Small film studios, media schools and product photographers buy camera gear from a dealer's catalogue. They need a motorised pan and tilt head that one person can carry, screw to a tripod or slider, and run from a phone. It stores camera poses, returns to them, and plays moves and time-lapses without anyone touching the camera.

The head must also work on a vertical slider, where its pan axis lies level. There it may lift the camera slowly. A camera must never drop when a battery runs out, and a hand that pushes the camera must not break anything. Shutter and accessory leads must not wind up as the head turns. Use is indoors and outdoors in dry weather, with dust.

This is a premium product: stiffness, quiet motion and looks come before cost, but cost still counts.

| Need | Target or limit |
|---|---|
| Volume | 1,200 a year |
| Payload | 5 kg, at every camera setting |
| Pan | endless, 30 deg/s with the axis upright |
| Tilt | 90 deg up and down, 20 deg/s |
| Pan axis level | lifts 5 kg slowly |
| Power off | holds 5 kg in any pose |
| Return to a stored pose | within 0.1 deg |
| Camera adjustment by hand | 60 mm sideways, 20 mm in height, 40 mm fore and aft |
| Housing, without camera carrier or batteries | 110 x 125 x 130 mm |
| Whole head, no camera | 300 x 250 mm, 140 mm high |
| Mass without batteries | 2.25 kg |
| Supply | LP-E6 packs (38.4 x 56.8 mm, 7.2 V); 28 W with both axes moving |
| Support and camera threads | 3/8-16 and 1/4-20 UNC |
| Sockets that tilt with the camera | two 2.5 mm jacks, one 1 A accessory supply |
| Lens accessories | fit on a 15 mm rod |

The designer's answer:

**Where the camera hangs**

A yoke would balance the camera between two arms. But a camera that reaches 100 mm either side of the tilt axis needs arms over 100 mm high, on top of a pan gear case about 45 mm high. That breaks the 140 mm limit. I hang the camera beside the housing instead, on a cradle driven by one hub. The camera then swings beside the housing, not over it.

The price is leverage. The middle of the camera bar lies 169.5 mm from the pan axis. The camera screw can stand 59 to 99 mm ahead of the tilt axis, and the bar's top is 41 mm under it.

**What the axes must carry**

I take the 5 kg as acting at the bar's top, with the bar square to the post, at the worst tilt angle.

- Tilt, screw at the near end: √(59² + 41²) = 72 mm, so 49 N x 0.072 = 3.5 N m. The cradle adds about 0.3.
- Tilt, screw at the far end: 107 mm, so 5.3 N m, or 5.6 with the cradle.
- Pan axis level: 184 to 200 mm, so 9.0 to 9.8 N m. Cradle and hub add about 0.8.
- Pan axis upright: no weight to lift, but up to 10.6 N m of overturning on the bearings.

**A drive that holds with no current**

Gearless motors would have to hold up to 10.6 N m continuously, and would drop the camera when the battery dies. A spur or planetary reducer needs a brake. A one-start worm needs neither: module 0.7 on a 10 mm pitch diameter gives a lead angle of 4 deg, less than the friction angle of greased steel on bronze. It wastes power, and belt and worm together pass on about 32%.

Both axes use the same cartridge: a 60-tooth wheel, a worm at 26 mm centres, a hollow shaft and a toothed belt. The belt lets the motor fold back beside the worm.

- Tilt: a 35 mm stepper of 0.23 N m through 30:15 and 60:1, or 120:1. At 70% of holding torque it gives 0.16 x 120 x 0.32 = 6.2 N m. At 20 deg/s the motor turns at 400 rpm, and I rate the axis at 4.5 N m.
- Pan: the same stepper through 152:1 would give 7.8 N m, too little for a level axis. A flat brushless motor, 40 x 20 mm, gives 0.11 x 152 x 0.32 = 5.3 N m at 760 rpm (30 deg/s), and 11.2 N m at its 5 A peak.

**Taking the play out of the worm**

The teeth have 0.04 mm of backlash. At the wheel's 21 mm radius that is 0.11 deg, over the whole pose allowance. So the worm's barrel hangs on two leaf hinges 0.8 mm thick, and two wave springs of 6 N push on its toe. The lever doubles that to 25 N at the worm. A 14-bit encoder on each output shaft reads steps of 0.022 deg.

**When somebody pushes the camera**

A worm can't be driven backwards, so a push would strip teeth. Each wheel is therefore clamped between two greased friction washers by a disc spring. With 3,100 N, a 16 mm mean radius, two faces and a friction of 0.12, pan slips at 12 N m. Tilt has 2,370 N and slips at 9. The nuts are set by measured slip. The encoders sit after the clutches, so a slip doesn't lose the pose.

**Bearings and cradle**

Each shaft runs in a 6805 and a 6802 bearing, 25.5 mm apart. Overturning of 10.6 N m puts 420 N on each. When the pan clutch slips, the worm also pushes the wheel with 12 / 0.021 = 570 N, which brings the outer bearing to about 750 N and the inner one to 650. Their static ratings are about 2,600 and 1,100 N, so at 5 rpm both bear that.

The cradle is a 16 mm square post, an arm, a 15 mm rod and a bar, so each adjustment has its own clamp. The rod is a tube with a 9 mm bore. At the arm's face it bends under 49 N x 86.5 mm = 4.2 N m, or 15 MPa. A key on the bar runs in the rod's groove, and keeps the bar from turning or sliding off. The bar's far end has a free clamp for an accessory rod.

**A housing round two stacked drives**

The pan drive's gear case stands on the bottom plate and, with its encoder, ends 45 mm up. The tilt drive's gear case lies across above it, about 54 mm high over its ears, and both motors stand behind that one. With clearances and the top cover's 2 mm skin, that makes 104 mm.

Casting the body would need a costly die, and the bores would still need milling. A hollow extrusion needs only a cheap die and comes with its four screw columns. The body is sawn and milled from it in 6061-T6, and both covers are milled.

Most other aluminium pieces are milled or turned, with 7075-T6 for shafts, worm carriers and motor plates. Flat plates are cut by laser. The battery bays (PC-ABS) and the belt guard (ABS) are moulded, because their hooks, latch and thin walls would be slow to mill. Worms are case-hardened and polished; wheels are phosphor bronze. Motors, belts, bearings, springs, magnets and connectors are bought.

**Leads that never wind up**

Batteries, boards and motors all ride on the housing, so no cable crosses the pan axis and it needs no slip ring. The sockets sit in the tilt hub. Their eight cores run through the hollow tilt shaft and twist 90 deg each way. A pin in a groove stops the hub at about 95 deg, so a hand can't wind them further.

Each pack feeds the board through its own diode, followed by an 8 A fuse. Lifting on a level pan axis takes both packs. A radio controller on the main board talks to the phone, through a plastic window in the top cover.

A controller that hangs could let the motors run on. So a red stop button stands on the main board and reaches through the top cover. It trips a latch that cuts both drivers directly, and the worms then hold the camera. Only taking out both packs resets the latch, so the controller can't.

**Assembly and service**

Each cartridge is built, greased, run in and set on the bench. The tilt cartridge goes into the body, and is pinned and screwed on from outside. The pan cartridge comes up with the bottom plate. The hub follows, then the top cover with the main board, whose lead loops let it stand open while the plugs go in. Disc and cradle come last.

**Check against the brief**

- Volume: 1,200 a year, with 2,400 battery bays, suits these processes. Cost: not costed; pieces and moulds must be priced before release.
- Payload of 5 kg at every setting: missed. With the post at its lowest, and the rod and bar turned down in the arm, the camera screw can stand 150 mm from the tilt axis. That asks 7.4 N m, over the tilt drive's peak. The arm needs a key that keeps the rod from sliding and the bar from turning below level. Only 2.5 mm of arm lies over and under the rod, so where such a key finds its hold has to be worked out. The bar must still turn up, which brings the load nearer the tilt axis: without that, a camera on a level pan axis couldn't look above the horizon. Whether a wide camera then clears the hub clamp's knob must be checked. The arm's clamp must also hold 49 x 0.087 = 4.3 N m about the rod. I estimate 9, to be tested.
- Pan, endless at 30 deg/s: met upright. Bringing 5 kg, 200 mm out, to speed in a second takes 5 x 0.2² x 0.52 = 0.1 N m of the 5.3.
- Tilt range: met, with stops at 95 deg. On the way down, the knob at the bar's far end can hang 85 mm under the disc's face, so it or a long lens may touch the support sooner: the controller must let the user set nearer limits.
- Tilt at 20 deg/s with 5 kg: to be tested with the screw up to about 75 mm ahead of the axis. At the far end 5.6 N m is near the 6.2 peak, so it lifts at a crawl. Missed there. Would the buyer accept a slower tilt there? Since the 6.2 is an estimate, whether tilt lifts that at all is to be tested.
- Pan axis level: to be tested once the disc is locked, and for short lifts only. At the near end 9.8 N m stands against an estimated peak of 11.2. At the far end it is √(169.5² + 107²) = 200 mm, so 9.8 + 0.8 = 10.6 N m. A rod 15 mm longer and 10 mm more travel for the screw would ask 11.5, so I keep both short. With the rod and bar turned down in the arm it is 11.9: missed there.
- Power off: the worms should hold, to be tested under vibration. The pan clutch has only 13% in hand at the far end. It must be set higher; what teeth and worm bearings allow has to be worked out. With the pan axis level and the rod and bar turned down in the arm, the load reaches 11.9 N m. With the rod drawn 10 mm out of the arm as well, it reaches 12.3 and slips the clutch: missed there. A square post could also go in a quarter turn round, with the rod fore and aft. With the bar turned down, the load would then stand 189 mm from the tilt axis, and its 9.3 N m would slip the tilt clutch too. So the post has a slot in one face only, and the set screw that runs in it is locked: only a tool takes the post out. The disc must be screwed down to grip more than the pan clutch, so more than 12 N m once that is set higher, or it unscrews first. A second screw, off centre, must lock it to the support. Many tripods and sliders have no hole for one; which do must be checked. Until that screw has its place, the hold on a level pan axis is missed.
- Pose within 0.1 deg: to be tested. Above about 1.4 N m the worm pushes its springs solid, which gives away some 0.05 deg.
- Adjustment: met, with 60 mm sideways, 27 in height and 40 fore and aft.
- Hand push: the clutches slip at 12 and 9 N m, to be tested. At the end of tilt's travel a push goes past the clutch into the stop pin. I take 150 N at 200 mm from the axis: 30 N m, or 30 / 0.0225 = 1,330 N on the pin. That would put some 1,500 MPa into an M3 screw and bend it. The hardened 4 mm pin sees about 330 if the wall backs it. With 0.02 mm of play there it can bend from the flange, at 1,330 x 5.05 / 6.3 = 1,070 MPa: what pin and flange bear has to be worked out. The arm's key must be sized for such a push too. On its way to the pin the push also loads the bar's key, and puts 30 / 0.0205 = 1,460 N across each of the hub clamp's two M4 screws, less what friction takes. Whether they bear that has to be worked out.
- Housing: met, 96 x 115 x 116 mm over disc, hub, the hub's dowel and the stop button.
- Whole head: met with the bar level, 242 x 200 x 121 mm, and at most 125 high over the height travel.
- Mass: estimated at 1.75 to 2.0 kg, to be weighed.
- Power: pan takes 8.7 W of shaft power and 2.4² x 1.1 = 6.3 W of heat. With tilt and boards I estimate 28 W, to be tested. A level lift peaks near 30 W while tilt rests.
- Threads, packs, sockets and rod: met, with two bays for 38.4 x 56.8 mm, two 2.5 mm jacks, a 2 A socket fused at 1.1 A, and a 15 mm clamp.
- Dust: shielded bearings behind 0.5 mm gaps, and a gap of 0.25 mm round the stop button, above the main board, to be tested. It isn't rainproof.
- Phone, stored moves and time-lapses: open until the controller's software is written, and its radio tested through the window.
- Stiffness and quiet: not shown. The cradle's sag under 5 kg has to be worked out, and the noise of both drives measured.

Two more weak spots remain. Only its clamp keeps the rod in the arm, so the camera must be held while that is loose. The key will keep the rod in, but a bar that is turned up can still swing down, so the camera must be held even then. And at the usual height the lowest knobs hang 5 mm below the disc's face, so the head can't pan on a table top until the cradle is raised by more than that.

**Open points**

None of these changes is in the model that follows yet.

- Holding up its release: arm key, pan clutch, disc lock.
- Holding it up too: the buyer's answer on tilt speed, the prices, the controller's software, and every test, check and calculation named above.

design.py (build123d, millimetres) builds the pieces and their assembly, and ends with product, the parts list, where each made piece names the folder of its shop programs. Its other words: bodies: what moves as one, the first standing still; joins: how the copies of a body hold; joints: a tree, each at 0 in the pose drawn; holds_by: the pair that keeps a setting, or hand, or load; stops: copies that meet at the end of a range; couples: gears, screws, belts and cables; cables: drawn only; order: each copy with the way it comes from, and how far; show: about six seconds of the product at work; stands: false if it is held, hung or bolted down; mounted: what a wall, door or bench holds; comes_out: pulls right out; carries: the load of its use; yearly: how many are made in a year; spec: the ratings, loads, sizes and flows of such a product; turn: leaves its place by turning; drives: what moves each axis; tools: tool points with their payload. Part 1 of 3:

FILE: design.py
"""Motorised pan and tilt camera head, lying on its back: the pan axis runs along y (up, in use), the tilt axis along z."""

import math
from functools import cache

from build123d import *


# ---- Threads: major diameter -> pitch, clearance hole, counterbore, countersink (ISO 10642)
PITCH = {2: 0.4, 2.5: 0.45, 3: 0.5, 4: 0.7}
CLEARANCE = {2: 2.2, 2.5: 2.7, 3: 3.4, 4: 4.5}
COUNTERBORE = {3: 6, 4: 7.5}
COUNTERSINK = 2.24
DRILLED_PAST = 2  # pitches of drilled hole under a blind thread
DRILL_POINT = 118
TRIPOD_D, TRIPOD_PITCH = 9.525, 25.4 / 16  # 3/8-16 UNC, ISO 1222
CAMERA_D, CAMERA_PITCH = 6.35, 25.4 / 20  # 1/4-20 UNC, ISO 1222
LEAD_IN, PRESS = 0.3, 0.02
CUT_PLAY = 0.4  # of pieces that are cut by laser or die

# ---- Body and covers: Z is the pan axis from the underside, the hub stands at -Y
BODY_W, BODY_L, BODY_R = 86, 97, 15
BODY_H = 104
TILT_HEIGHT = 74
COVER_T, COVER_EDGE, SEAM = 6.5, 1, 0.3
SIDE_WALL, HUB_WALL, BACK_WALL, COLUMN_R, CAVITY_R, COVER_ROOM_R = 2, 3.5, 8.5, 3.5, 3, 7.5
CORNER_X, CORNER_Y, CORNER_SINK, CORNER_THREAD = 34, 39.5, 4.2, 9
CORNERS = [(i * CORNER_X, j * CORNER_Y) for i, j in ((1, 1), (-1, 1), (-1, -1), (1, -1))]
LIP_H, LIP_T, LIP_PLAY, LIP_FROM = 1.5, 1.4, 0.3, 35.5
BOTTOM_FLOOR, BOTTOM_PAD, PAD_MARGIN, TOP_SKIN = 2.5, 3.5, 0.5, 2
RELIEF_W, RELIEF_L, RELIEF_R = 54, 91, 5.5  # room for the antenna and the tilt flange
WINDOW_L, WINDOW_W, WINDOW_T, WINDOW_SUNK, WINDOW_Y, WINDOW_LEDGE = 54, 10.5, 1.5, 1.2, 39, 1
ANTENNA_L, ANTENNA_W, ANTENNA_T = 30, 6, 0.3
LIGHT_AT, LIGHT_D, LIGHT_L, LIGHT_SUNK, LIGHT_EDGE, LIGHT_PRESS = (-26, -16.5), 3, 6, 0.5, 0.4, 0.08
BUTTON_AT, BUTTON_D, BUTTON_H, BUTTON_BASE, BUTTON_PLAY = (29.5, 13.2), 9.5, 10, (12, 12, 4.3), 0.5  # the stop button stands on the main board

# ---- Batteries: two flush bays in the back for LP-E6 packs
PACK_L, PACK_W, PACK_SLIDE, PACK_PLAY = 56.8, 38.4, 6, 0.2
BAY_H, BAY_R, BAY_WALL, BAY_FLOOR, BAY_DRAFT = 5, 3.5, 1.6, 1.8, 1
BAY_L, BAY_W = PACK_L + PACK_SLIDE + 2 * BAY_WALL, PACK_W + 2 * PACK_PLAY + 2 * BAY_WALL
BAY_SUNK, BAY_PLAY, BAY_PITCH, BAY_ROOT_R = 5.6, 0.2, 42.4, 0.5
BAY_SCREWS = [(-12, -13), (20, 13)]
LUG_X, LUG_L, LUG_W, LUG_T = (-16, 12), 4, 1.4, 1.2  # they enter the L-shaped slots in the pack's sides
PRONG_OVER, SHUT_OFF = 0.7, 4  # the window under a lug is larger than the lug, and leans where steel shuts on steel
LATCH_L, LATCH_W, LATCH_GAP, LATCH_NOSE = 26, 12, 1.1, 1.5
LATCH_FACE, LATCH_TIP = (PACK_L - PACK_SLIDE) / 2 + PACK_PLAY, (PACK_L + PACK_SLIDE) / 2 - LATCH_GAP
LATCH_ROOM, LATCH_ROOM_R = 2.1, 2.6  # the latch's tip dips 2 into the body
GATE_AT, GATE_ROOM_L = (-11, 0), 24  # the bay's gate is on its underside, over a pocket in the body
BLADE_T, BLADE_L, BLADE_H, TAIL_W, TAIL_L, TAIL_WAIST, TAIL_HOLE = 0.8, 5.4, 3, 2.4, 6.8, 1.6, 5
BLADES = [(-LATCH_FACE - TAIL_W / 2, y) for y in (-9, 9)]

# ---- Boards
BOARD_T, BOARD_W, BOARD_BACK, BOARD_FRONT, BOARD_CORNER = 1.6, 75, 39, -3.5, 10.5
WING_X, WING_Y = -17, -32
BOARD_HOLES = [(-30.5, 14.8), (29.5, 25), (29.5, 1.5), (-24, -28)]
BOSS_D, BOSS_THREAD = 6, 5.3
BOARD_Z = BODY_H - COVER_T - LIP_H - BOARD_T
SOCKET_X, MOTOR_SOCKET_X, SOCKET_H = -28, -30.5, 8
SOCKETS = {"pan encoder": (6, SOCKET_X, -21.5), "tilt encoder": (6, SOCKET_X, -11.5), "hub": (8, SOCKET_X, -5), "pan Hall": (5, MOTOR_SOCKET_X, 1.5), "tilt motor": (4, MOTOR_SOCKET_X, 8)}
POWER_SOCKETS, POWER_PITCH, POWER_HOLE, POWER_REACH, POWER_H = [(-26, 23), (-26, 32)], 3.96, 1.7, 18, 8.5  # JST VH, for the lower and the upper battery
PHASE_SOCKET = (0.2, 3.5)  # JST VH, for the pan motor's three phases
PHASE_PINS = [(PHASE_SOCKET[0], PHASE_SOCKET[1] + k * POWER_PITCH) for k in (1, 0, -1)]
RADIO_AT, RADIO_PLUG_AT, RADIO_H = (6, 25), (6, 6.3), 3.2  # the antenna's plug, on the module
ENCODER_W, ENCODER_L, ENCODER_T, ENCODER_GAP, ENCODER_BOSS_D, ENCODER_BOSS_H, ENCODER_THREAD = 28, 16, 1, 0.5, 4.5, 0.3, 5
ENCODER_HOLES = [(-10.5, -10.7), (10.5, -10.7)]
ENCODER_SOCKET_AT, SENSOR_AT = (0, -19.5), (0, -9)  # the sensor lies level with the magnet's middle, in 59 to 140 mT

# ---- Drive cartridge, alike for both axes: Z runs inward from the shaft's flange, the worm lies along X at +Y
OUTER_BEARING, INNER_BEARING, WORM_BEARING = (25, 37, 7), (15, 24, 5), (5, 14, 5)  # 6805, 6802, 705A
MOUNT_Z, FLANGE_TOP, NOSE_Z, PILOT_D, PILOT_PLAY, FLANGE_LIP_D, EAR_R = 5.5, 13, 2.8, 39, 0.04, 35, 3.5
FLANGE_EDGE, FLANGE_EDGE_W = 23.5, 25
MOUNT_HOLES = [(16, 18.5), (-16, 18.5), (-16, -18.5), (16, -18.5)]
CASE_X, CASE_Y = 23.4, 8.3  # the screws' ears clear the pan belt
CASE_HOLES = [(i * CASE_X, j * CASE_Y) for i, j in ((1, -1), (1, 1), (-1, 1), (-1, -1))]
STOP_R, STOP_ANGLE, STOP_GROOVE_W, STOP_GROOVE_DEPTH, STOP_PIN, STOP_OUT = 22.5, 95, 4.5, 3, (4, 12), 3
STOP_AT = (-STOP_R, 0)  # only the tilt flange has a pin here
SHAFT_FLANGE_D, SHAFT_FLANGE_T, SHOULDER_D, SEAT_PRESS, SLIP = 34, 8, 28, 0.01, 0.04
BOLT_CIRCLE, BOLT_THREAD = 26, 5.8
BOLTS = [(BOLT_CIRCLE / 2 * math.cos(math.radians(a)), BOLT_CIRCLE / 2 * math.sin(math.radians(a))) for a in range(45, 360, 90)]
OUTER_Z, INNER_Z, INNER_SHOULDER_D, INNER_SHOULDER_L = 8.5, 35, 17, 0.5
SPACER_T, PLATE_T, PLATE_D, LINING_T, LINING_D, LINING_WEAR = 1, 1.5, 41, 1, 39, 0.3
CLUTCH_SPRINGS, SPRING_HEIGHTS = ((40, 20.4, 2), (40, 20.4, 1.5)), (2.7, 1.9)  # DIN 2093; at pan 3.1 free: 3100 N; B at tilt, 2.65 free: 2370 N
PRELOAD_SPRING, PRELOAD_H = (23.7, 14.3, 0.4), 0.55  # for ball bearings of 24, 0.9 high when free: 80 N
NUT_D, NUT_PITCH, NUT_AF, NUT_T, THREAD_END_D, RUN_OUT = 20, 1, 24, 3.3, 18.7, 1.5
NUT_CORNERS, NUT_SINK = NUT_AF / math.cos(math.radians(30)), 0.4
KEY_W, KEY_FLOOR = 5, 10.2
SHAFT_END, SHAFT_NOSE_D, SHAFT_BORE, SHAFT_BORE_L, CABLE_HOLE, MAGNET_D, MAGNET_T, MAGNET_SUNK = 42.5, 13.3, 17, 23, 6, 12, 4, 0.5
MODULE, TEETH, WHEEL_W, BACKLASH, PRESSURE, SHAVED = 0.7, 60, 7, 0.04, 20, 0.14  # the mesh springs close the backlash
WORM_D, WORM_L, WORM_NECK_D, WORM_SHOULDER, WORM_TAIL, PULLEY_BORE, FLAT_L, FLAT_DEPTH, WORM_POSE = 10, 14, 7, 14, 31, 4, 7, 0.5, 135
JOURNAL_D, WORM_TAIL_D = WORM_BEARING[0] + 0.005, PULLEY_BORE - 0.02  # k5 in the bearings, sliding in the pulley
LEAD = math.pi * MODULE
LEAD_ANGLE = math.degrees(math.atan(MODULE / WORM_D))
CENTRES = (MODULE * TEETH + WORM_D) / 2
CLUTCH_Z = OUTER_Z + OUTER_BEARING[2] + SPACER_T
WHEEL_Z = CLUTCH_Z + PLATE_T + LINING_T + WHEEL_W / 2
SPRING_Z = 2 * WHEEL_Z - CLUTCH_Z
STEP_Z, CASE_FLOOR, MAGNET_Z = SPRING_Z - LINING_WEAR, INNER_Z + INNER_BEARING[2] + PRELOAD_H, SHAFT_END - MAGNET_SUNK
CASE_R, CASE_BOSS_R, CASE_ROOF, CASE_TOP, EAR_TOP, CASE_THREAD, CASE_STEP_Y, CASE_LIP_D = 24.2, 17.5, 33.5, 42.5, 22, 6, 16.3, 14
WHEEL_ROOM_D, WHEEL_ROOM_Z, NUT_ROOM_D = 45, 31.5, 29
PAD_Y, PAD_W, PAD_R, PAD_THREAD = 24, 20, 2, 7
CARRIER_SCREWS = [(-6, 39.7), (6, 39.7)]
MESH_SCREWS, MESH_THREAD = [(-11.5, 10), (11.5, 10)], 6.2
MESH_SPRING = (4, 6, 0.6)  # a wave spring, 1.5 high when free: 6 N, and solid at 0.5

# ---- Worm carrier, belt and motor: Z runs along the worm from its middle, X points away from the wheel
CARRIER_R, CARRIER_LIP, CARRIER_NOSE, WORM_HOLE_D, FORK_R, CARRIER_THREAD = 9, 2, 4, 11, 2.7, 6
CARRIER_END = WORM_SHOULDER + WORM_BEARING[2]
HINGE_T, HINGE_L, HINGE_R = 0.8, 5.5, 2
FOOT_LIP, FOOT_T, FOOT_RECESS_W = 1.5, 6, 22
TOE_T, TOE_END, TOE_R, TOE_SEAT_D = 3.5, 15.5, 8.2, 6.5
PLUG_D, PLUG_PITCH, PLUG_T, PLUG_THREAD, PLUG_KEY, PLUG_PILOT = 15, 1, 3.5, 4.5, 8, 8.2
PLATE_SCREWS, PLATE_DOWEL_AT, PLATE_DOWEL = [(-6, 18), (6, 18)], (0, 18), (3, 8)
MOTOR_PLATE_T, MOTOR_SLOT, PLATE_EAR_R = 3, 1, 4.5
MOTOR_W, MOTOR_CORNER, MOTOR_HOLES, MOTOR_PILOT_D, MOTOR_PILOT_H, MOTOR_SHAFT_D, MOTOR_SHAFT_L = 35, 4, 26, 22, 2, 5, 12  # NEMA 14
PAN_MOTOR_L, TILT_MOTOR_L = 20, 36
PAN_MOTOR_D, PAN_PILOT_D, PAN_MOTOR_CIRCLE, PAN_PLATE_D = 40, 16, 26, 37
MOTOR_AT, PAN_MOTOR_AT = (-6, 41.8), (-7, 42.3)  # centres of a 130 mm GT2 belt at tilt, and of a 140 mm one at pan
MOTOR_SCREWS = [(i * MOTOR_HOLES / 2, j * MOTOR_HOLES / 2) for i in (-1, 1) for j in (-1, 1)]
PAN_MOTOR_SCREWS = [(PAN_MOTOR_CIRCLE / 2 * math.cos(math.radians(a)), PAN_MOTOR_CIRCLE / 2 * math.sin(math.radians(a))) for a in range(30, 360, 120)]
MOTOR_TEETH, PULLEY_TEETH, BELT_W, BELT_T, PULLEY_W, PULLEY_FLANGE_D = 15, 30, 6, 0.63, 8, 12.5
PAN_PULLEY_TEETH, PAN_PULLEY_W = 38, 7
PULLEY_Z, PAN_PULLEY_Z = PULLEY_W / 2 - WORM_TAIL, PULLEY_W - PAN_PULLEY_W / 2 - WORM_TAIL
GUARD_RADII, GUARD_FROM, GUARD_H, GUARD_WALL, GUARD_DRAFT, GUARD_FOOT, GUARD_EAR_D = (14.5, 8.8), 18, 9, 1.3, 1, 2, 6
GUARD_SCREWS = [(PAN_MOTOR_AT[0] + side * 14.3, PAN_MOTOR_AT[1]) for side in (-1, 1)]

# ---- Mounting disc
DISC_D, DISC_EDGE, DISC_FLUTES, DISC_POSE = 95.5, 0.8, 160, 7
CENTRE_D, CENTRE_RIM_D, CENTRE_DEPTH, DISC_SINK, DISC_SINK_EDGE, TRIPOD_SINK = 42, 46, 0.3, 4.4, 0.6, 11
DISC_RIM, DISC_T, DISC_BOSS_D, DISC_CONE_D, DISC_RECESS = 6, 9, 40, 56, 1
DISC_HOLLOW_D, DISC_WEB = 84, 2.5
FLUTE_D, FLUTE_DEPTH = 2, 0.4

# ---- Tilt hub: Z runs outward from its underside, +Y is up in use
HUB_D, HUB_T, HUB_GAP, HUB_FLOOR, CAP_T, CAP_EDGE = 57, 10, 0.5, 4.8, 3, 1.2
HUB_RECESS = MOUNT_Z - HUB_WALL - HUB_GAP
FACET_ANGLE, FACET_R, FACET_H = 34, 27.6, 8.8
JACK_Z, JACK_D, JACK_L = 5.6, 6, 12
PORT_W, PORT_FLOOR, PORT_REAR, PORT_FRONT, PORT_R = 8, 1.2, 18.5, 28.1, 1.7
WIRING_W, WIRING_FROM, WIRING_TO, WIRING_R, WIRE_HOLE_AT, WIRE_HOLE_D = 25, 4, 17.5, 3.2, (0, 4.3), 7
CLAMP_SCREWS, CLAMP_SINK = [(-6.5, 0), (14, 0)], 6
DOWEL_AT, DOWEL_D, DOWEL_L, DOWEL_OUT, DOWEL_HOLE_D, DOWEL_HOLE_L = (3, -3.5), 4, 12, 4, 4.2, 5
CAP_SCREW_AT = (0, -22)
BUSH_WALL, LINER_L, LINER_OUT = 0.4, 22, 0.5

# ---- Cradle
LINK_W, LINK_R, LINK_EDGE = 21, 8, 0.8
CLAMP_FROM, CLAMP_TO, CLAMP_H, CLAMP_R, CLAMP_SLIT, CLAMP_WING_X = -41, 22, 24, 5, 4, -31.5
POST_X, POST_W, POST_R, POST_L, POST_PLAY, POST_EDGE, POST_THREAD = -20, 16, 5, 70, 0.08, 1, 11.5
POST_SCREWS = [(2.6, 2.6), (-2.6, -2.6)]
POST_HOLES = [(-z, x) for x, z in POST_SCREWS]
POST_SLOT_W, POST_SLOT_DEPTH, POST_DROP, KEEPER_Y, KEEPER_L, KEEPER_IN = 4.2, 2.5, 4, 6, 12, 2
ARM_FROM, ARM_TO, ARM_H, ARM_R, ARM_SINK, ARM_ROD_X = -10, 53.5, 20, 4, 3.3, 34
ARM_POCKET, POCKET_PRESS = 6, 0.03
ROD_D, ROD_L, ROD_PLAY, ROD_EDGE, SLIT, WING_OFFSET = 15, 132, 0.08, 0.8, 3, 11.5  # 15 mm camera rod
ROD_DROP, ROD_OUT = 58, 14.5  # under the tilt axis; past the arm's middle
ROD_BORE, KEYWAY_W, KEYWAY_FLOOR, SIDE_TRAVEL = 9, 3, 5.7, 60
BAR_W, BAR_END, BAR_SPAN, BAR_TOP, BAR_UNDER, BAR_EDGE = 41, 10, 128, 17, 10, 0.7
BAR_TOP_R, BAR_LOW_R, JAW_R, ROOT_R, STEP_R = 4, 5, 3.5, 10, 6
ROD_JAW, FREE_JAW, FREE_STEP = 21.5, 19.5, 30.5
GAP_FROM, GAP_TO, GAP_FLOOR, ROD_WING_AT, BAR_THREAD = 1, 10.5, 7, (14.5, -10), 7.1
SLOT_L, SLOT_W, RECESS_W, RECESS_DEPTH = 44, 5.5, 21, 0.6
GRIP_L, GRIP_W, GRIP_T, GRIP_SUNK, GRIP_Z = 87, 12.5, 1.5, 0.8, 11
ROD_KEY_X, ROD_KEY_W, ROD_KEY_L, ROD_KEY_THREAD, ROD_KEY_SINK, ROD_KEY_PLAY = 11, 6.6, 8.5, 6, 3.2, 0.1
KNOB_X, KNOB_D, KNOB_RIM, KNOB_H, KNOB_HUB_D, KNOB_EDGE, KNOB_FLUTES = 50.7, 47, 7, 11.6, 20, 0.7, 80
COLLAR_T, STUB_D, STUB_L, STUB_HOLE_L, STUB_PRESS, SCREW_NECK_D, SCREW_NECK_L, SCREW_TIP_L = 2, 8, 7, 7.5, 0.04, 4.6, 6.8, 4.8
WING_L, WING_W, WING_H, WING_TIP_R, WING_SIDE_R, WING_EDGE, WING_NECK_D, WING_NECK_H = 26, 10, 21, 1.6, 4.6, 0.6, 8.4, 5
SHORT_STUD, LONG_STUD, STUD_IN, WING_THREAD = 25, 30, 7, 8.2
WING_POSES = (-71, -78, 63, -10)

SUBTRACT, ON_BASE = Mode.SUBTRACT, (Align.CENTER, Align.CENTER, Align.MIN)


# ---- Shared features

def level(z):
    return Plane.XY.offset(z)


def under(z):
    """The plane at z, seen from below, with x and y exchanged."""
    return Plane((0, 0, z), x_dir=(0, 1, 0), z_dir=(0, 0, -1))


def facing(way, origin):
    """The plane through origin that faces along +y (way 1) or -y (way -1)."""
    return Plane(origin, x_dir=(1, 0, 0), z_dir=(0, way, 0))


def swapped(points):
    return [(y, x) for x, y in points]


def wrapped(circles):
    """The face inside a cord laid anticlockwise round circles (x, y, r); it passes a negative r on the other side."""
    ways = []
    for (x0, y0, r0), (x1, y1, r1) in zip(circles, circles[1:] + circles[:1]):
        ratio = (r0 - r1) / math.hypot(x1 - x0, y1 - y0)
        ways.append(math.atan2(y1 - y0, x1 - x0) - math.acos(ratio if abs(ratio) < 1 - 1e-9 else round(ratio)))
    on = lambda c, a: Vector(c[0] + c[2] * math.cos(a), c[1] + c[2] * math.sin(a))
    edges = []
    for k, circle in enumerate(circles):
        a, b = ways[k - 1], ways[k]
        if circle[2]:
            turn = (b - a) % math.tau if circle[2] > 0 else -((a - b) % math.tau)
            edges.append(Edge.make_three_point_arc(on(circle, a), on(circle, a + turn / 2), on(circle, b)))
        start, end = on(circle, b), on(circles[(k + 1) % len(circles)], b)
        if (end - start).length > 1e-5:
            edges.append(Edge.make_line(start, end))
    return Face(Wire(edges))


def slab(face, z0, z1, mode=Mode.ADD):
    """Extrudes a face of the XY plane from z0 to z1."""
    extrude(Pos(0, 0, z0) * face, amount=z1 - z0, dir=(0, 0, 1), mode=mode)


def turned(profile, mode=Mode.ADD):
    """Revolves the closed profile (diameter, z) about Z."""
    revolve(Face(Wire.make_polygon([(d / 2, 0, z) for d, z in profile])), Axis.Z, mode=mode)


def drilled(plane, points, d, depth):
    with Locations(plane), Locations(*points):
        Cylinder(d / 2, depth, align=(Align.CENTER, Align.CENTER, Align.MAX), mode=SUBTRACT)


def tapped(plane, points, size, depth):
    """Blind threads, drilled on at the core size."""
    drilled(plane, points, size, depth)
    drilled(plane, points, size - PITCH[size], depth + DRILLED_PAST * PITCH[size])


def counterbored(plane, points, size, sink, depth):
    drilled(plane, points, CLEARANCE[size], depth)
    drilled(plane, points, COUNTERBORE[size], sink)


def led_in(plane, points, d, width=LEAD_IN):
    """A 45 degree chamfer at the mouths of holes."""
    with Locations(plane), Locations(*points):
        Cone(d / 2 - 0.1, d / 2 + width, width + 0.1, align=(Align.CENTER, Align.CENTER, Align.MAX), mode=SUBTRACT)


def countersunk(plane, points, size, depth):
    drilled(plane, points, CLEARANCE[size], depth)
    led_in(plane, points, CLEARANCE[size], (COUNTERSINK * size - CLEARANCE[size]) / 2)


def rim(part, axis, end):
    """The outer edges of the face at one end of an axis."""
    return part.faces().sort_by(axis)[end].outer_wire().edges()


def fluted(d, count, height):
    with PolarLocations((d + FLUTE_D) / 2 - FLUTE_DEPTH, count):
        Cylinder(FLUTE_D / 2 - 0.001, height, align=ON_BASE, mode=SUBTRACT)


# ---- Body and covers

def cavity(grow=0.0, r=CAVITY_R):
    """The room inside the body, between the four screw columns."""
    side, reach, circles = BODY_W / 2 - SIDE_WALL - r, r + COLUMN_R, []
    for x, y in CORNERS:
        end = BODY_L / 2 - (BACK_WALL if y > 0 else HUB_WALL) - r
        at_side = (side, CORNER_Y - math.sqrt(reach**2 - (CORNER_X - side) ** 2), r + grow)
        at_end = (CORNER_X - math.sqrt(reach**2 - (CORNER_Y - end) ** 2), end, r + grow)
        corner = [at_side, (CORNER_X, CORNER_Y, grow - COLUMN_R), at_end][:: 1 if x * y > 0 else -1]
        circles += [(math.copysign(u, x), math.copysign(v, y), radius) for u, v, radius in corner]
    return wrapped(circles)


def cover_room():
    return cavity(-LIP_PLAY - LIP_T, COVER_ROOM_R)


def lips():
    """The two ribs that locate a cover in the body."""
    with BuildSketch() as sketch:
        add(cavity(-LIP_PLAY, COVER_ROOM_R))
        add(cover_room(), mode=SUBTRACT)
        Rectangle(2 * LIP_FROM, BODY_L, mode=SUBTRACT)
    return sketch.sketch


def flange_outline(grow=0.0):
    edges = [(i * FLANGE_EDGE_W / 2, j * (FLANGE_EDGE - EAR_R)) for i in (-1, 1) for j in (-1, 1)]
    corners = sorted(MOUNT_HOLES + CASE_HOLES + edges, key=lambda p: math.atan2(p[1], p[0]))
    return wrapped([(x, y, EAR_R + grow) for x, y in corners])


HUB_FACE, BACK = facing(-1, (0, -BODY_L / 2, TILT_HEIGHT)), facing(1, (0, BODY_L / 2, BODY_H / 2))
BAY_SEAT = Plane(BACK.offset(-BAY_SUNK).origin, x_dir=(-1, 0, 0), z_dir=(0, 1, 0))  # the blades lie away from the pan belt
BAY_CENTRES = (-BAY_PITCH / 2, BAY_PITCH / 2)
in_bays = lambda points: [(x, y + centre) for centre in BAY_CENTRES for x, y in points]


def latch_rooms():
    """Under each bay, one pocket for its latch and one for its gate's vestige."""
    with BuildSketch(BAY_SEAT) as sketch:
        with Locations(*in_bays([(LATCH_TIP + LATCH_GAP, 0)])):
            RectangleRounded(LATCH_L + LATCH_GAP, LATCH_W + 2 * LATCH_GAP, LATCH_ROOM_R, align=(Align.MAX, Align.CENTER))
        with Locations(*in_bays([GATE_AT])):
            RectangleRounded(GATE_ROOM_L, LATCH_W + 2 * LATCH_GAP, LATCH_ROOM_R)
    return sketch.sketch


def make_body():
    rooms = latch_rooms()
    with BuildPart() as body:
        with BuildSketch(level(COVER_T)):
            RectangleRounded(BODY_W, BODY_L, BODY_R)
            add(cavity(), mode=SUBTRACT)
        extrude(amount=BODY_H - 2 * COVER_T)
        chamfer(rim(body, Axis.Z, 0) + rim(body, Axis.Z, -1), SEAM)
        tapped(level(BODY_H - COVER_T), CORNERS, 4, CORNER_THREAD)
        tapped(under(COVER_T), swapped(CORNERS), 4, CORNER_THREAD)
        drilled(HUB_FACE, [(0, 0)], PILOT_D, HUB_WALL)
        countersunk(HUB_FACE, swapped(MOUNT_HOLES), 3, HUB_WALL)
        drilled(HUB_FACE, swapped([STOP_AT]), STOP_PIN[0] + SLIP, HUB_WALL)
        with BuildSketch(BACK):
            RectangleRounded(BAY_L + 2 * BAY_PLAY, BAY_PITCH + BAY_W + 2 * BAY_PLAY, BAY_R)
        extrude(amount=-BAY_SUNK, mode=SUBTRACT)
        extrude(rooms, amount=-LATCH_ROOM, mode=SUBTRACT)
        drilled(BAY_SEAT, in_bays(BAY_SCREWS), 2, BACK_WALL - BAY_SUNK)
        drilled(BAY_SEAT, in_bays(BLADES), TAIL_HOLE, BACK_WALL - BAY_SUNK + 2)
    return body.part


def make_bottom_plate():
    with BuildPart() as plate:
        with BuildSketch():
            RectangleRounded(BODY_W, BODY_L, BODY_R)
        extrude(amount=COVER_T)
        chamfer(rim(plate, Axis.Z, 0), COVER_EDGE)
        chamfer(rim(plate, Axis.Z, -1), SEAM)
        slab(lips(), COVER_T, COVER_T + LIP_H)
        slab(cover_room(), BOTTOM_FLOOR, COVER_T, SUBTRACT)
        slab(flange_outline(PAD_MARGIN), BOTTOM_FLOOR, BOTTOM_PAD)
        drilled(level(BOTTOM_PAD), [(0, 0)], PILOT_D, BOTTOM_PAD)
        led_in(level(BOTTOM_PAD), [(0, 0)], PILOT_D)
        countersunk(under(0), swapped(MOUNT_HOLES), 3, BOTTOM_PAD)
        counterbored(under(0), swapped(CORNERS), 4, CORNER_SINK, COVER_T)
    return plate.part


def make_top_cover():
    """Z = 0 is the outer face."""
    with BuildPart() as cover:
        with BuildSketch():
            RectangleRounded(BODY_W, BODY_L, BODY_R)
        extrude(amount=-COVER_T)
        chamfer(rim(cover, Axis.Z, -1), COVER_EDGE)
        chamfer(rim(cover, Axis.Z, 0), SEAM)
        slab(lips(), -COVER_T - LIP_H, -COVER_T)
        with BuildSketch(level(-COVER_T)):
            add(cover_room())
            RectangleRounded(RELIEF_W, RELIEF_L, RELIEF_R)
        extrude(amount=COVER_T - TOP_SKIN, mode=SUBTRACT)
        with BuildSketch(level(-TOP_SKIN)), Locations(*BOARD_HOLES):
            Circle(BOSS_D / 2)
        extrude(amount=TOP_SKIN - COVER_T - LIP_H)
        tapped(under(-COVER_T - LIP_H), swapped(BOARD_HOLES), 2.5, BOSS_THREAD)
        for shrink, depth in ((0, WINDOW_SUNK), (2 * WINDOW_LEDGE, TOP_SKIN)):
            with BuildSketch(), Locations((0, WINDOW_Y)):
                SlotOverall(WINDOW_L - shrink, WINDOW_W - shrink)
            extrude(amount=-depth, mode=SUBTRACT)
        drilled(level(0), [LIGHT_AT], LIGHT_D, TOP_SKIN)
        led_in(level(0), [LIGHT_AT], LIGHT_D, LIGHT_EDGE)
        drilled(level(0), [BUTTON_AT], BUTTON_D + BUTTON_PLAY, TOP_SKIN)
        led_in(level(0), [BUTTON_AT], BUTTON_D + BUTTON_PLAY)
        counterbored(level(0), CORNERS, 4, CORNER_SINK, COVER_T)
    return cover.part


def make_strip(length, width, thickness):
    with BuildPart() as strip:
        with BuildSketch():
            SlotOverall(length - CUT_PLAY, width - CUT_PLAY)
        extrude(amount=thickness)
    return strip.part


def make_antenna_window():
    return make_strip(WINDOW_L, WINDOW_W, WINDOW_T)


LUG_Y = BAY_W / 2 - BAY_WALL - LUG_W / 2
LUGS = [(x, side * LUG_Y) for x in LUG_X for side in (-1, 1)]


def prong():
    """What the mould's core takes from under a lug."""
    with BuildPart() as steel:
        with BuildSketch():
            Rectangle(LUG_L + PRONG_OVER, LUG_W + PRONG_OVER)
        extrude(amount=BAY_H - LUG_T, taper=SHUT_OFF)
    return steel.part


def make_battery_bay():
    """The pack is laid in over four lugs, and slid toward -X onto the blades. The latch's square nose rises behind it, and frees it only when pressed down, with 5 N."""
    steel, blades = prong(), moulded_in()
    with BuildPart() as bay:
        with BuildSketch():
            RectangleRounded(BAY_L, BAY_W, BAY_R)
        extrude(amount=BAY_H, taper=BAY_DRAFT)
        with BuildSketch(level(BAY_FLOOR)):
            RectangleRounded(BAY_L - 2 * BAY_WALL, BAY_W - 2 * BAY_WALL, BAY_R - BAY_WALL)
        extrude(amount=BAY_H - BAY_FLOOR, taper=-BAY_DRAFT, mode=SUBTRACT)
        fillet(bay.edges().group_by(Axis.Z)[1], BAY_ROOT_R)
        with Locations(*((x, y + math.copysign(0.2, y), BAY_H - LUG_T) for x, y in LUGS)):
            Box(LUG_L, LUG_W + 0.4, LUG_T, align=ON_BASE)
        with Locations(*LUGS):
            add(steel, mode=SUBTRACT)
        with BuildSketch() as gap:
            with Locations((LATCH_TIP - LATCH_L, 0)):
                Rectangle(LATCH_L + LATCH_GAP, LATCH_W + 2 * LATCH_GAP, align=(Align.MIN, Align.CENTER))
                Rectangle(LATCH_L, LATCH_W, align=(Align.MIN, Align.CENTER), mode=SUBTRACT)
            fillet(gap.vertices().group_by(Axis.X)[0], BAY_ROOT_R)
        extrude(amount=BAY_FLOOR + BAY_ROOT_R, mode=SUBTRACT)
        with Locations((LATCH_FACE, 0, BAY_FLOOR)):
            Box(LATCH_TIP - LATCH_FACE, LATCH_W, LATCH_NOSE, align=(Align.MIN, Align.CENTER, Align.MIN))
        add(blades, mode=SUBTRACT)
        countersunk(level(BAY_FLOOR), BAY_SCREWS, 2, BAY_FLOOR)
    return bay.part


def make_battery_blade():
    """Flat: the blade stands above Y = 0, the solder tail below; the bay's floor is moulded round the tail's waist."""
    half = TAIL_W / 2
    with BuildPart() as blade:
        with BuildSketch():
            Polygon((-half, -TAIL_L), (half, -TAIL_L), (half, BLADE_H - 1), (half - 1, BLADE_H), (half - BLADE_L, BLADE_H), (half - BLADE_L, 0), (-half, 0), align=None)
            with Locations((-half, -BAY_FLOOR / 2), (half, -BAY_FLOOR / 2)):
                Rectangle(TAIL_W - TAIL_WAIST, BAY_FLOOR / 2, mode=SUBTRACT)
        extrude(amount=BLADE_T)
    return blade.part


BLADE_PLACES = [Location(facing(-1, (x, y + BLADE_T / 2, BAY_FLOOR))) for x, y in BLADES]


def moulded_in():
    blade = make_battery_blade()
    return [place * blade for place in BLADE_PLACES]


def make_main_board():
    half = BOARD_W / 2
    with BuildPart() as board:
        with BuildSketch() as outline:
            Polygon((-half, WING_Y), (WING_X, WING_Y), (WING_X, BOARD_FRONT), (half, BOARD_FRONT), (half, BOARD_BACK - BOARD_CORNER),
                    (half - BOARD_CORNER, BOARD_BACK), (BOARD_CORNER - half, BOARD_BACK), (-half, BOARD_BACK - BOARD_CORNER), align=None)
            fillet(outline.vertices(), 1.5)
        extrude(amount=BOARD_T)
        drilled(level(BOARD_T), BOARD_HOLES, CLEARANCE[2.5], BOARD_T)
        drilled(level(BOARD_T), [(x, y + side * POWER_PITCH / 2) for x, y in POWER_SOCKETS for side in (-1, 1)] + PHASE_PINS, POWER_HOLE, BOARD_T)
    return board.part


def make_encoder_board():
    with BuildPart() as board:
        with BuildSketch(), Locations((0, -MAGNET_D / 2 - ENCODER_GAP)):
            RectangleRounded(ENCODER_W, ENCODER_L, 2, align=(Align.CENTER, Align.MAX))
        extrude(amount=ENCODER_T)
        drilled(level(ENCODER_T), ENCODER_HOLES, CLEARANCE[2], ENCODER_T)
    return board.part


# ---- Drive cartridge

def along_y(y, screws):
    """The plane that faces +Y at y, and the screws (x, z) in it."""
    return facing(1, (0, y, 0)), [(x, -z) for x, z in screws]


def make_bearing_flange():
    top, nose, pilot, c = OUTER_Z + OUTER_BEARING[2], PILOT_D - PILOT_PLAY, WHEEL_ROOM_D - PILOT_PLAY, LEAD_IN
    with BuildPart() as flange:
        slab(flange_outline(), MOUNT_Z, FLANGE_TOP)
        turned([(0, NOSE_Z), (nose - 2 * c, NOSE_Z), (nose, NOSE_Z + c), (nose, FLANGE_TOP), (pilot, FLANGE_TOP), (pilot, top - c), (pilot - 2 * c, top), (0, top)])
        drilled(level(top), [(0, 0)], FLANGE_LIP_D, top)
        drilled(level(top), [(0, 0)], OUTER_BEARING[1] - PRESS, OUTER_BEARING[2])
        led_in(level(top), [(0, 0)], OUTER_BEARING[1])
        drilled(level(top), MOUNT_HOLES, 3, top - MOUNT_Z)
        drilled(under(MOUNT_Z), swapped([STOP_AT]), STOP_PIN[0] - PRESS, STOP_PIN[1] - STOP_OUT - HUB_WALL + 0.5)
        countersunk(under(MOUNT_Z), swapped(CASE_HOLES), 2.5, FLANGE_TOP - MOUNT_Z)
        tapped(*along_y(FLANGE_EDGE, MESH_SCREWS), 3, MESH_THREAD)
    return flange.part


def case_outline(radius, with_ears=False):
    x, y = PAD_W / 2 - PAD_R, PAD_Y - PAD_R
    ears = [(*at, EAR_R) for at in CASE_HOLES if with_ears]
    return wrapped([(0, 0, radius), *ears[:2], (x, y, PAD_R), (-x, y, PAD_R), *ears[2:]])


def make_gear_case():
    with BuildPart() as case:
        slab(case_outline(CASE_R), FLANGE_TOP, CASE_ROOF)
        slab(case_outline(CASE_R, with_ears=True), FLANGE_TOP, EAR_TOP)
        with Locations((0, CASE_STEP_Y, 0)):
            Box(4 * CASE_R, CASE_R, CASE_ROOF, align=(Align.CENTER, Align.MIN, Align.MIN), mode=SUBTRACT)
        slab(case_outline(CASE_BOSS_R), CASE_ROOF, CASE_TOP)
        with BuildSketch(level(CASE_TOP)), Locations(*ENCODER_HOLES):
            Circle(ENCODER_BOSS_D / 2)
        extrude(amount=ENCODER_BOSS_H)
        for d, top in ((WHEEL_ROOM_D, WHEEL_ROOM_Z), (NUT_ROOM_D, INNER_Z), (INNER_BEARING[1], CASE_FLOOR), (CASE_LIP_D, CASE_TOP)):
            drilled(level(top), [(0, 0)], d, top)
        led_in(under(FLANGE_TOP), [(0, 0)], WHEEL_ROOM_D)
        led_in(under(INNER_Z), [(0, 0)], INNER_BEARING[1])
        tapped(under(FLANGE_TOP), swapped(CASE_HOLES), 2.5, CASE_THREAD)
        tapped(level(CASE_TOP + ENCODER_BOSS_H), ENCODER_HOLES, 2, ENCODER_THREAD)
        tapped(*along_y(PAD_Y, CARRIER_SCREWS), 3, PAD_THREAD)
    return case.part


THREAD_Z = INNER_Z - INNER_SHOULDER_L


def shaft_profile():
    """The output shaft's outside (diameter, z), from the flange to the nose."""
    c, seat, run, inner = LEAD_IN, OUTER_BEARING[0] + SEAT_PRESS, OUTER_BEARING[0] - SLIP, INNER_BEARING[0] + SEAT_PRESS
    flange, seat_end, end = SHAFT_FLANGE_D - SLIP, CLUTCH_Z - SPACER_T, INNER_Z + INNER_BEARING[2]
    ramp = (NUT_D - THREAD_END_D) / 2
    return [(flange - 2 * c, 0), (flange, c), (flange, SHAFT_FLANGE_T), (SHOULDER_D, SHAFT_FLANGE_T), (SHOULDER_D, OUTER_Z), (seat, OUTER_Z), (seat, seat_end),
            (run, seat_end + c), (run, STEP_Z), (NUT_D, STEP_Z), (NUT_D, THREAD_Z - ramp), (THREAD_END_D, THREAD_Z), (INNER_SHOULDER_D, THREAD_Z), (INNER_SHOULDER_D, INNER_Z),
            (inner, INNER_Z), (inner, end - c), (inner - 2 * c, end), (SHAFT_NOSE_D, end), (SHAFT_NOSE_D, SHAFT_END)]


def shaft_keyway():
    return Plane.YZ.offset(KEY_FLOOR) * SlotCenterPoint((0, WHEEL_Z), (0, CLUTCH_Z), KEY_W)


def make_output_shaft():
    keyway = shaft_keyway()
    with BuildPart() as shaft:
        turned([(0, 0), *shaft_profile(), (0, SHAFT_END)])
        cone = (SHAFT_BORE - CABLE_HOLE) / 2 * math.tan(math.radians(20))
        turned([(0, 0), (SHAFT_BORE, 0), (SHAFT_BORE, SHAFT_BORE_L), (CABLE_HOLE, SHAFT_BORE_L + cone), (CABLE_HOLE, SHAFT_END), (0, SHAFT_END)], SUBTRACT)
        drilled(level(SHAFT_END), [(0, 0)], MAGNET_D + SLIP, MAGNET_SUNK)
        tapped(under(0), BOLTS, 4, BOLT_THREAD)
        extrude(keyway, amount=OUTER_BEARING[0], mode=SUBTRACT)
    return shaft.part


def make_ring(bore, outside, thickness):
    with BuildPart() as ring:
        with BuildSketch():
            Circle(outside / 2)
            Circle(bore / 2, mode=SUBTRACT)
        extrude(amount=thickness)
    return ring.part


PLATE_BORE, LINING_BORE = OUTER_BEARING[0] - SLIP + CUT_PLAY, OUTER_BEARING[0] + 0.1


def make_spacer():
    return make_ring(PLATE_BORE, SHOULDER_D, SPACER_T)


def make_friction_washer():
    return make_ring(LINING_BORE, LINING_D, LINING_T)


def make_clutch_plate():
    """Its tab runs in the shaft's keyway."""
    with BuildPart() as plate:
        with BuildSketch():
            Circle(PLATE_D / 2)
            Circle(PLATE_BORE / 2, mode=SUBTRACT)
            with Locations((KEY_FLOOR + CUT_PLAY, 0)):
                Rectangle(KEY_W, KEY_W - CUT_PLAY, align=(Align.MIN, Align.CENTER))
        extrude(amount=PLATE_T)
    return plate.part


def make_clutch_nut():
    corner, c = NUT_CORNERS, NUT_SINK
    edge = (corner - NUT_AF) / 2 * math.tan(math.radians(30))
    with BuildPart() as nut:
        with BuildSketch():
            RegularPolygon(NUT_AF / 2, 6, major_radius=False)
        extrude(amount=NUT_T)
        turned([(NUT_D, 0), (corner, 0), (corner, NUT_T - edge), (NUT_AF, NUT_T), (NUT_D + 2 * c, NUT_T), (NUT_D, NUT_T - c)], Mode.INTERSECT)
    return nut.part


def flank(side, width, radii):
    """Points on one side of the involute gap at +X, which has this width on the pitch circle."""
    pitch = MODULE * TEETH / 2
    base = pitch * math.cos(math.radians(PRESSURE))
    involute = lambda r: math.tan(math.acos(base / r)) - math.acos(base / r)
    return [Vector(r, 0).rotate(Axis.Z, side * math.degrees(width / (2 * pitch) + involute(r) - involute(pitch))) for r in (pitch + k * MODULE for k in radii)]


def throat():
    """One finished gap, swung round the worm's axis and leant by the lead angle."""
    sides, worm = [flank(side, LEAD / 2 + BACKLASH, (-1.15, 0, 1.2)) for side in (-1, 1)], Axis((CENTRES, 0, 0), (0, 1, 0))
    with BuildPart() as gap:
        with BuildSketch() as section:
            with BuildLine():
                for points in sides:
                    ThreePointArc(*points)
                for end in (0, -1):
                    Line(sides[0][end], sides[1][end])
            make_face()
        revolve(section.sketch.rotate(worm, -60), worm, 120)
    return gap.part.rotate(Axis.X, -LEAD_ANGLE)


def make_worm_wheel():
    """Right-handed teeth, hobbed thick; then the throat is shaved into their flanks, so that they bear on the worm along lines 4 long."""
    twist, gap = math.degrees(WHEEL_W / (TEETH * WORM_D / 2)), throat()
    hobbed = lambda k, side: [p.rotate(Axis.Z, (k + 0.5) * 360 / TEETH - twist / 2) for p in flank(side, LEAD / 2 + BACKLASH - 2 * SHAVED, (-1.25, 0, 1))]
    with BuildPart() as wheel:
        with BuildSketch(level(-WHEEL_W / 2)) as teeth:
            with BuildLine():
                for k in range(TEETH):
                    ThreePointArc(*hobbed(k, -1))
                    Line(hobbed(k, -1)[0], hobbed(k, 1)[0])
                    ThreePointArc(*hobbed(k, 1))
                    Line(hobbed(k, 1)[-1], hobbed(k + 1, -1)[-1])
            make_face()
        add(Solid.extrude_linear_with_rotation(teeth.sketch.face(), (0, 0, 0), (0, 0, WHEEL_W), twist))
        with PolarLocations(0, TEETH, 180 / TEETH):
            add(gap, mode=SUBTRACT)
        drilled(level(WHEEL_W / 2), [(0, 0)], OUTER_BEARING[0], WHEEL_W)
        led_in(level(WHEEL_W / 2), [(0, 0)], OUTER_BEARING[0])
        led_in(under(-WHEEL_W / 2), [(0, 0)], OUTER_BEARING[0])
    return wheel.part


WORM_TIP, WORM_ROOT, WORM_STEP = WORM_D + 2 * MODULE, WORM_D - 2.5 * MODULE, WORM_TAIL - PULLEY_W
groove_width = lambda d: LEAD / 2 + (d - WORM_D) * math.tan(math.radians(PRESSURE))


def make_worm():
    """One right-handed start; the pulley sits on the tail's flat, against a step."""
    c, seat, tail, half, turns = LEAD_IN, JOURNAL_D, WORM_TAIL_D, WORM_L / 2, 5
    with BuildPart() as worm:
        turned([(0, -WORM_TAIL), (tail - 2 * c, -WORM_TAIL), (tail, c - WORM_TAIL), (tail, -WORM_STEP), (seat, -WORM_STEP), (seat, -WORM_SHOULDER),
                (WORM_NECK_D, -WORM_SHOULDER), (WORM_NECK_D, -half), (WORM_TIP, -half), (WORM_TIP, half), (WORM_NECK_D, half), (WORM_NECK_D, WORM_SHOULDER),
                (seat, WORM_SHOULDER), (seat, CARRIER_END - c), (seat - 2 * c, CARRIER_END), (0, CARRIER_END)])
        gap = Face(Wire.make_polygon([(d / 2, 0, side * groove_width(d) / 2) for d, side in ((WORM_ROOT, -1), (WORM_TIP + 0.4, -1), (WORM_TIP + 0.4, 1), (WORM_ROOT, 1))]))
        groove = Solid.sweep(gap, Wire([Edge.make_helix(LEAD, LEAD, WORM_D / 2)]), is_frenet=True)
        for k in range(-turns, turns):
            add(groove.moved(Pos(0, 0, (k + 0.5) * LEAD)), mode=SUBTRACT)
        with Locations((PULLEY_BORE / 2 - FLAT_DEPTH, 0, -WORM_TAIL)):
            Box(seat, seat, FLAT_L, align=(Align.MIN, Align.CENTER, Align.MIN), mode=SUBTRACT)
    return worm.part


LEDGE, CARRIER_FACE, HINGE_X = CASE_TOP - WHEEL_Z, PAD_Y - CENTRES, -WORM_D / 2
CARRIER_NEAR, CARRIER_FAR = -CARRIER_END - CARRIER_LIP, CARRIER_END + CARRIER_NOSE


def carrier_plane(x):
    """It faces away from the wheel, and takes the cartridge's screws (x, z) as its points."""
    return Plane((x, -WHEEL_Z, 0), x_dir=(0, 0, -1), z_dir=(1, 0, 0))


def carrier_outline():
    top, toe, barrel = LEDGE + FOOT_LIP - 1, CARRIER_FACE + TOE_T, (0, 0, CARRIER_R)
    cove = (toe + TOE_R, -math.sqrt((CARRIER_R + TOE_R) ** 2 - (toe + TOE_R) ** 2), -TOE_R)
    return wrapped([(CARRIER_FACE + 1, 1 - TOE_END, 1), (toe - 1, 1 - TOE_END, 1), cove, barrel, (CARRIER_R - 1, top, 1), (1 - CARRIER_R, top, 1), barrel])


def carrier_fork():
    """Room for the wheel, and for the gear case's pad under the foot's lip."""
    return Plane.YZ.offset(CARRIER_FACE) * Pos(LEDGE, 0) * RectangleRounded(LEDGE + TOE_END + 2 * FORK_R, 2 * WORM_SHOULDER, FORK_R, align=(Align.MAX, Align.CENTER))

def make_worm_carrier():
    """Its foot is screwed to the gear case. The barrel hangs from it by two leaf hinges, which have no play, and the springs on its toe press the worm into mesh with 25 N."""
    length, fork = CARRIER_FAR - CARRIER_NEAR, carrier_fork()
    with BuildPart() as carrier:
        slab(carrier_outline(), CARRIER_NEAR, CARRIER_FAR)
        drilled(level(CARRIER_FAR), [(0, 0)], WORM_HOLE_D, length)
        drilled(level(CARRIER_FAR), [(0, 0)], WORM_BEARING[1], length - CARRIER_LIP)
        drilled(level(CARRIER_FAR), [(0, 0)], PLUG_D, PLUG_THREAD)
        for end, side in ((-CARRIER_END, Align.MAX), (CARRIER_END, Align.MIN)):
            with Locations((0, CARRIER_R, end)):
                Box(length, length, length, align=(Align.CENTER, Align.MIN, side), mode=SUBTRACT)
        extrude(fork, amount=CARRIER_R, dir=(-1, 0, 0), mode=SUBTRACT)
        with Locations((CARRIER_FACE, -CARRIER_R)):
            Box(length, length, 2 * length, align=(Align.MAX, Align.MAX, Align.CENTER), mode=SUBTRACT)
        with BuildSketch():
            for way, side in ((-1, Align.MAX), (1, Align.MIN)):
                with Locations((HINGE_X + way * HINGE_T / 2, CARRIER_R)):
                    RectangleRounded(length, HINGE_L, HINGE_R, align=(side, Align.MIN))
        extrude(amount=length, both=True, mode=SUBTRACT)
        with Locations((CARRIER_FACE + FOOT_T, CARRIER_R + HINGE_L)):
            Box(length, length, FOOT_RECESS_W, align=(Align.MIN, Align.MIN, Align.CENTER), mode=SUBTRACT)
        drilled(carrier_plane(CARRIER_R), CARRIER_SCREWS + MESH_SCREWS, CLEARANCE[3], CARRIER_R - CARRIER_FACE)
        drilled(carrier_plane(CARRIER_R), MESH_SCREWS, TOE_SEAT_D, CARRIER_R - CARRIER_FACE - TOE_T)
        tapped(under(-CARRIER_END), swapped(PLATE_SCREWS), 3, CARRIER_THREAD)
        drilled(under(-CARRIER_END), swapped([PLATE_DOWEL_AT]), PLATE_DOWEL[0] - PRESS, PLATE_DOWEL[1] - MOTOR_PLATE_T + 2)
    return carrier.part


def make_bearing_plug():
    """Screwed in behind the worm, it presses both angular contact bearings against the carrier's lip until they have no end play."""
    with BuildPart() as plug:
        turned([(PLUG_PILOT, 0), (PLUG_D, 0), (PLUG_D, PLUG_T - PLUG_PITCH / 2), (PLUG_D - PLUG_PITCH, PLUG_T), (PLUG_PILOT, PLUG_T)])
        with BuildSketch():
            RegularPolygon(PLUG_KEY / 2, 6, major_radius=False)
        extrude(amount=PLUG_T, mode=SUBTRACT)
    return plug.part


def slotted_plate(corners, centre, pilot, screws):
    """Dowelled and screwed to the carrier's foot; its slots tension the belt."""
    with BuildPart() as plate:
        with BuildSketch():
            add(wrapped([*((*at, PLATE_EAR_R) for at in PLATE_SCREWS), *corners]))
            with Locations(centre):
                SlotCenterToCenter(MOTOR_SLOT, pilot + 0.3, rotation=90, mode=SUBTRACT)
                with Locations(*screws):
                    SlotCenterToCenter(MOTOR_SLOT, CLEARANCE[3], rotation=90, mode=SUBTRACT)
        extrude(amount=MOTOR_PLATE_T)
        countersunk(under(0), swapped(PLATE_SCREWS), 3, MOTOR_PLATE_T)
        drilled(level(MOTOR_PLATE_T), [PLATE_DOWEL_AT], PLATE_DOWEL[0] + PRESS, MOTOR_PLATE_T)
    return plate.part


def make_motor_plate():
    """For the tilt motor."""
    (x, y), r = MOTOR_AT, 7
    half = MOTOR_W / 2 - r
    return slotted_plate([(x + i * half, y + j * half, r) for i, j in ((1, -1), (1, 1), (-1, 1), (-1, -1))], MOTOR_AT, MOTOR_PILOT_D, MOTOR_SCREWS)


def make_pan_motor_plate():
    """It also carries the belt guard."""
    blank = slotted_plate([(*PAN_MOTOR_AT, PAN_PLATE_D / 2)], PAN_MOTOR_AT, PAN_PILOT_D, PAN_MOTOR_SCREWS)
    with BuildPart() as plate:
        add(blank)
        drilled(level(MOTOR_PLATE_T), GUARD_SCREWS, 2.5, MOTOR_PLATE_T)
    return plate.part


def hood(inset):
    """The belt guard's outside (inset 0) or its room."""
    with BuildPart() as solid:
        extrude(wrapped([(*at, r - inset) for at, r in zip(((0, 0), PAN_MOTOR_AT), GUARD_RADII)]), amount=GUARD_H - inset, dir=(0, 0, -1), taper=GUARD_DRAFT)
        fillet(rim(solid, Axis.Z, 0), 1.5 * GUARD_WALL - inset)
        split(bisect_by=Plane((0, GUARD_FROM, 0), z_dir=Vector(0, 1, 0).rotate(Axis.X, 3 * GUARD_DRAFT)))
    return solid.part


def make_belt_guard():
    """It keeps the leads off the pan belt. Z = 0 is its rim, which two feet hold clear of the motor's screws."""
    outside, room = hood(0), hood(GUARD_WALL)
    with BuildPart() as guard:
        add(outside)
        with BuildSketch(), Locations(PAN_MOTOR_AT):
            SlotCenterToCenter(GUARD_SCREWS[1][0] - GUARD_SCREWS[0][0], GUARD_EAR_D)
        extrude(amount=-GUARD_WALL)
        add(room, mode=SUBTRACT)
        with BuildSketch(), Locations(*GUARD_SCREWS):
            Circle(GUARD_EAR_D / 2)
        extrude(amount=GUARD_FOOT)
        drilled(level(GUARD_FOOT), GUARD_SCREWS, CLEARANCE[2.5], GUARD_FOOT + GUARD_WALL)
    return guard.part


# ---- Disc and hub

def disc_hollow():
    with BuildSketch() as sketch:
        Circle(DISC_HOLLOW_D / 2)
        Circle(DISC_CONE_D / 2, mode=SUBTRACT)
    return sketch.sketch


def make_disc():
    """Z = 0 lies on the tripod."""
    c, floor, hollow = DISC_EDGE, DISC_T - DISC_RECESS, disc_hollow()
    with BuildPart() as disc:
        turned([(TRIPOD_D, CENTRE_DEPTH), (CENTRE_D, CENTRE_DEPTH), (CENTRE_RIM_D, 0), (DISC_D - 2 * c, 0), (DISC_D, c), (DISC_D, DISC_RIM - c), (DISC_D - 2 * c, DISC_RIM),
                (DISC_CONE_D, DISC_RIM), (DISC_BOSS_D, DISC_T), (SHAFT_FLANGE_D, DISC_T), (SHAFT_FLANGE_D, floor), (TRIPOD_D, floor)])
        slab(hollow, DISC_WEB, DISC_RIM, SUBTRACT)
        led_in(level(DISC_T), [(0, 0)], SHAFT_FLANGE_D)
        led_in(under(CENTRE_DEPTH), [(0, 0)], TRIPOD_D, (TRIPOD_SINK - TRIPOD_D) / 2)
        counterbored(under(0), BOLTS, 4, DISC_SINK, floor)
        led_in(under(CENTRE_DEPTH), BOLTS, COUNTERBORE[4], DISC_SINK_EDGE)
        fluted(DISC_D, DISC_FLUTES, DISC_RIM)
    return disc.part


def wiring_room():
    """Behind the sockets, and open to the rim."""
    with BuildSketch() as sketch, Locations((0, WIRING_FROM)):
        RectangleRounded(WIRING_W, WIRING_TO - WIRING_FROM, WIRING_R, align=(Align.CENTER, Align.MIN))
        Rectangle(PORT_W, HUB_D / 2, align=(Align.CENTER, Align.MIN))
    return sketch.sketch


def port_room():
    with BuildSketch() as sketch, Locations((0, PORT_REAR)):
        RectangleRounded(PORT_W, HUB_D / 2 + WIRING_FROM - PORT_REAR, PORT_R, align=(Align.CENTER, Align.MIN))
    return sketch.sketch


def stop_groove():
    """The stop pin runs in it, so that a hand cannot wind up the hub's leads."""
    return SlotArc(CenterArc((0, 0), STOP_R, -90 - STOP_ANGLE, 2 * STOP_ANGLE), STOP_GROOVE_W)


JACKS = [Plane(Vector(0, HUB_D / 2, JACK_Z).rotate(Axis.Z, a), x_dir=(0, 0, 1), z_dir=Vector(0, 1).rotate(Axis.Z, a)) for a in (FACET_ANGLE, -FACET_ANGLE)]


def make_tilt_hub():
    """Each jack stands square to its facet, with its mouth on the hub's full circle, so that a plug of any width seats."""
    c, top, groove = LEAD_IN, level(HUB_T), stop_groove()
    with BuildPart() as hub:
        turned([(0, HUB_RECESS), (SHAFT_FLANGE_D, HUB_RECESS), (SHAFT_FLANGE_D, c), (SHAFT_FLANGE_D + 2 * c, 0), (HUB_D - 2 * c, 0), (HUB_D, c),
                (HUB_D, HUB_T - c), (HUB_D - 2 * c, HUB_T), (0, HUB_T)])
        with PolarLocations(FACET_R, 2, 90 - FACET_ANGLE, 4 * FACET_ANGLE):
            Box(HUB_D, HUB_D, FACET_H, align=(Align.MIN, Align.CENTER, Align.MIN), mode=SUBTRACT)
        slab(groove, 0, STOP_GROOVE_DEPTH, SUBTRACT)
        slab(wiring_room(), HUB_FLOOR, HUB_T, SUBTRACT)
        slab(port_room(), PORT_FLOOR, HUB_T, SUBTRACT)
        for mouth in JACKS:
            drilled(mouth, [(0, 0)], JACK_D, JACK_L)
            with Locations(mouth.offset(-JACK_L)):
                Cone(0, JACK_D / 2, JACK_D / 2 / math.tan(math.radians(DRILL_POINT / 2)), align=(Align.CENTER, Align.CENTER, Align.MAX), mode=SUBTRACT)
        counterbored(top, BOLTS, 4, HUB_T - HUB_FLOOR, HUB_T)
        for points, d in (([WIRE_HOLE_AT], WIRE_HOLE_D), (CLAMP_SCREWS, 4), ([DOWEL_AT], DOWEL_D - PRESS), ([CAP_SCREW_AT], 3)):
            drilled(top, points, d, HUB_T)
    return hub.part


def make_hub_cap():
    with BuildPart() as cap:
        Cylinder(HUB_D / 2, CAP_T, align=ON_BASE)
        chamfer(rim(cap, Axis.Z, -1), CAP_EDGE)
        chamfer(rim(cap, Axis.Z, 0), LEAD_IN)
        for points, d in ((CLAMP_SCREWS, CLEARANCE[4]), ([DOWEL_AT], DOWEL_HOLE_D), ([CAP_SCREW_AT], CLEARANCE[3])):
            drilled(level(CAP_T), points, d, CAP_T)
    return cap.part


# ---- Cradle: +Y is up in use, Z runs along the tilt axis

def link(x0, x1, height, end_r):
    """The blank of hub clamp and arm: rounded about Y at x0 and about Z at x1, with one chamfer all round."""
    with BuildPart() as blank:
        with Locations((x0, 0)):
            Box(x1 - x0, height, LINK_W, align=(Align.MIN, Align.CENTER, Align.CENTER))
        fillet(blank.edges().filter_by(Axis.Y).group_by(Axis.X)[0], LINK_R)
        fillet(blank.edges().filter_by(Axis.Z).group_by(Axis.X)[-1], end_r)
        chamfer(blank.edges().filter_by(Axis.X), LINK_EDGE)
    return blank.part


CLAMP_END = Plane.YZ.offset(CLAMP_TO)
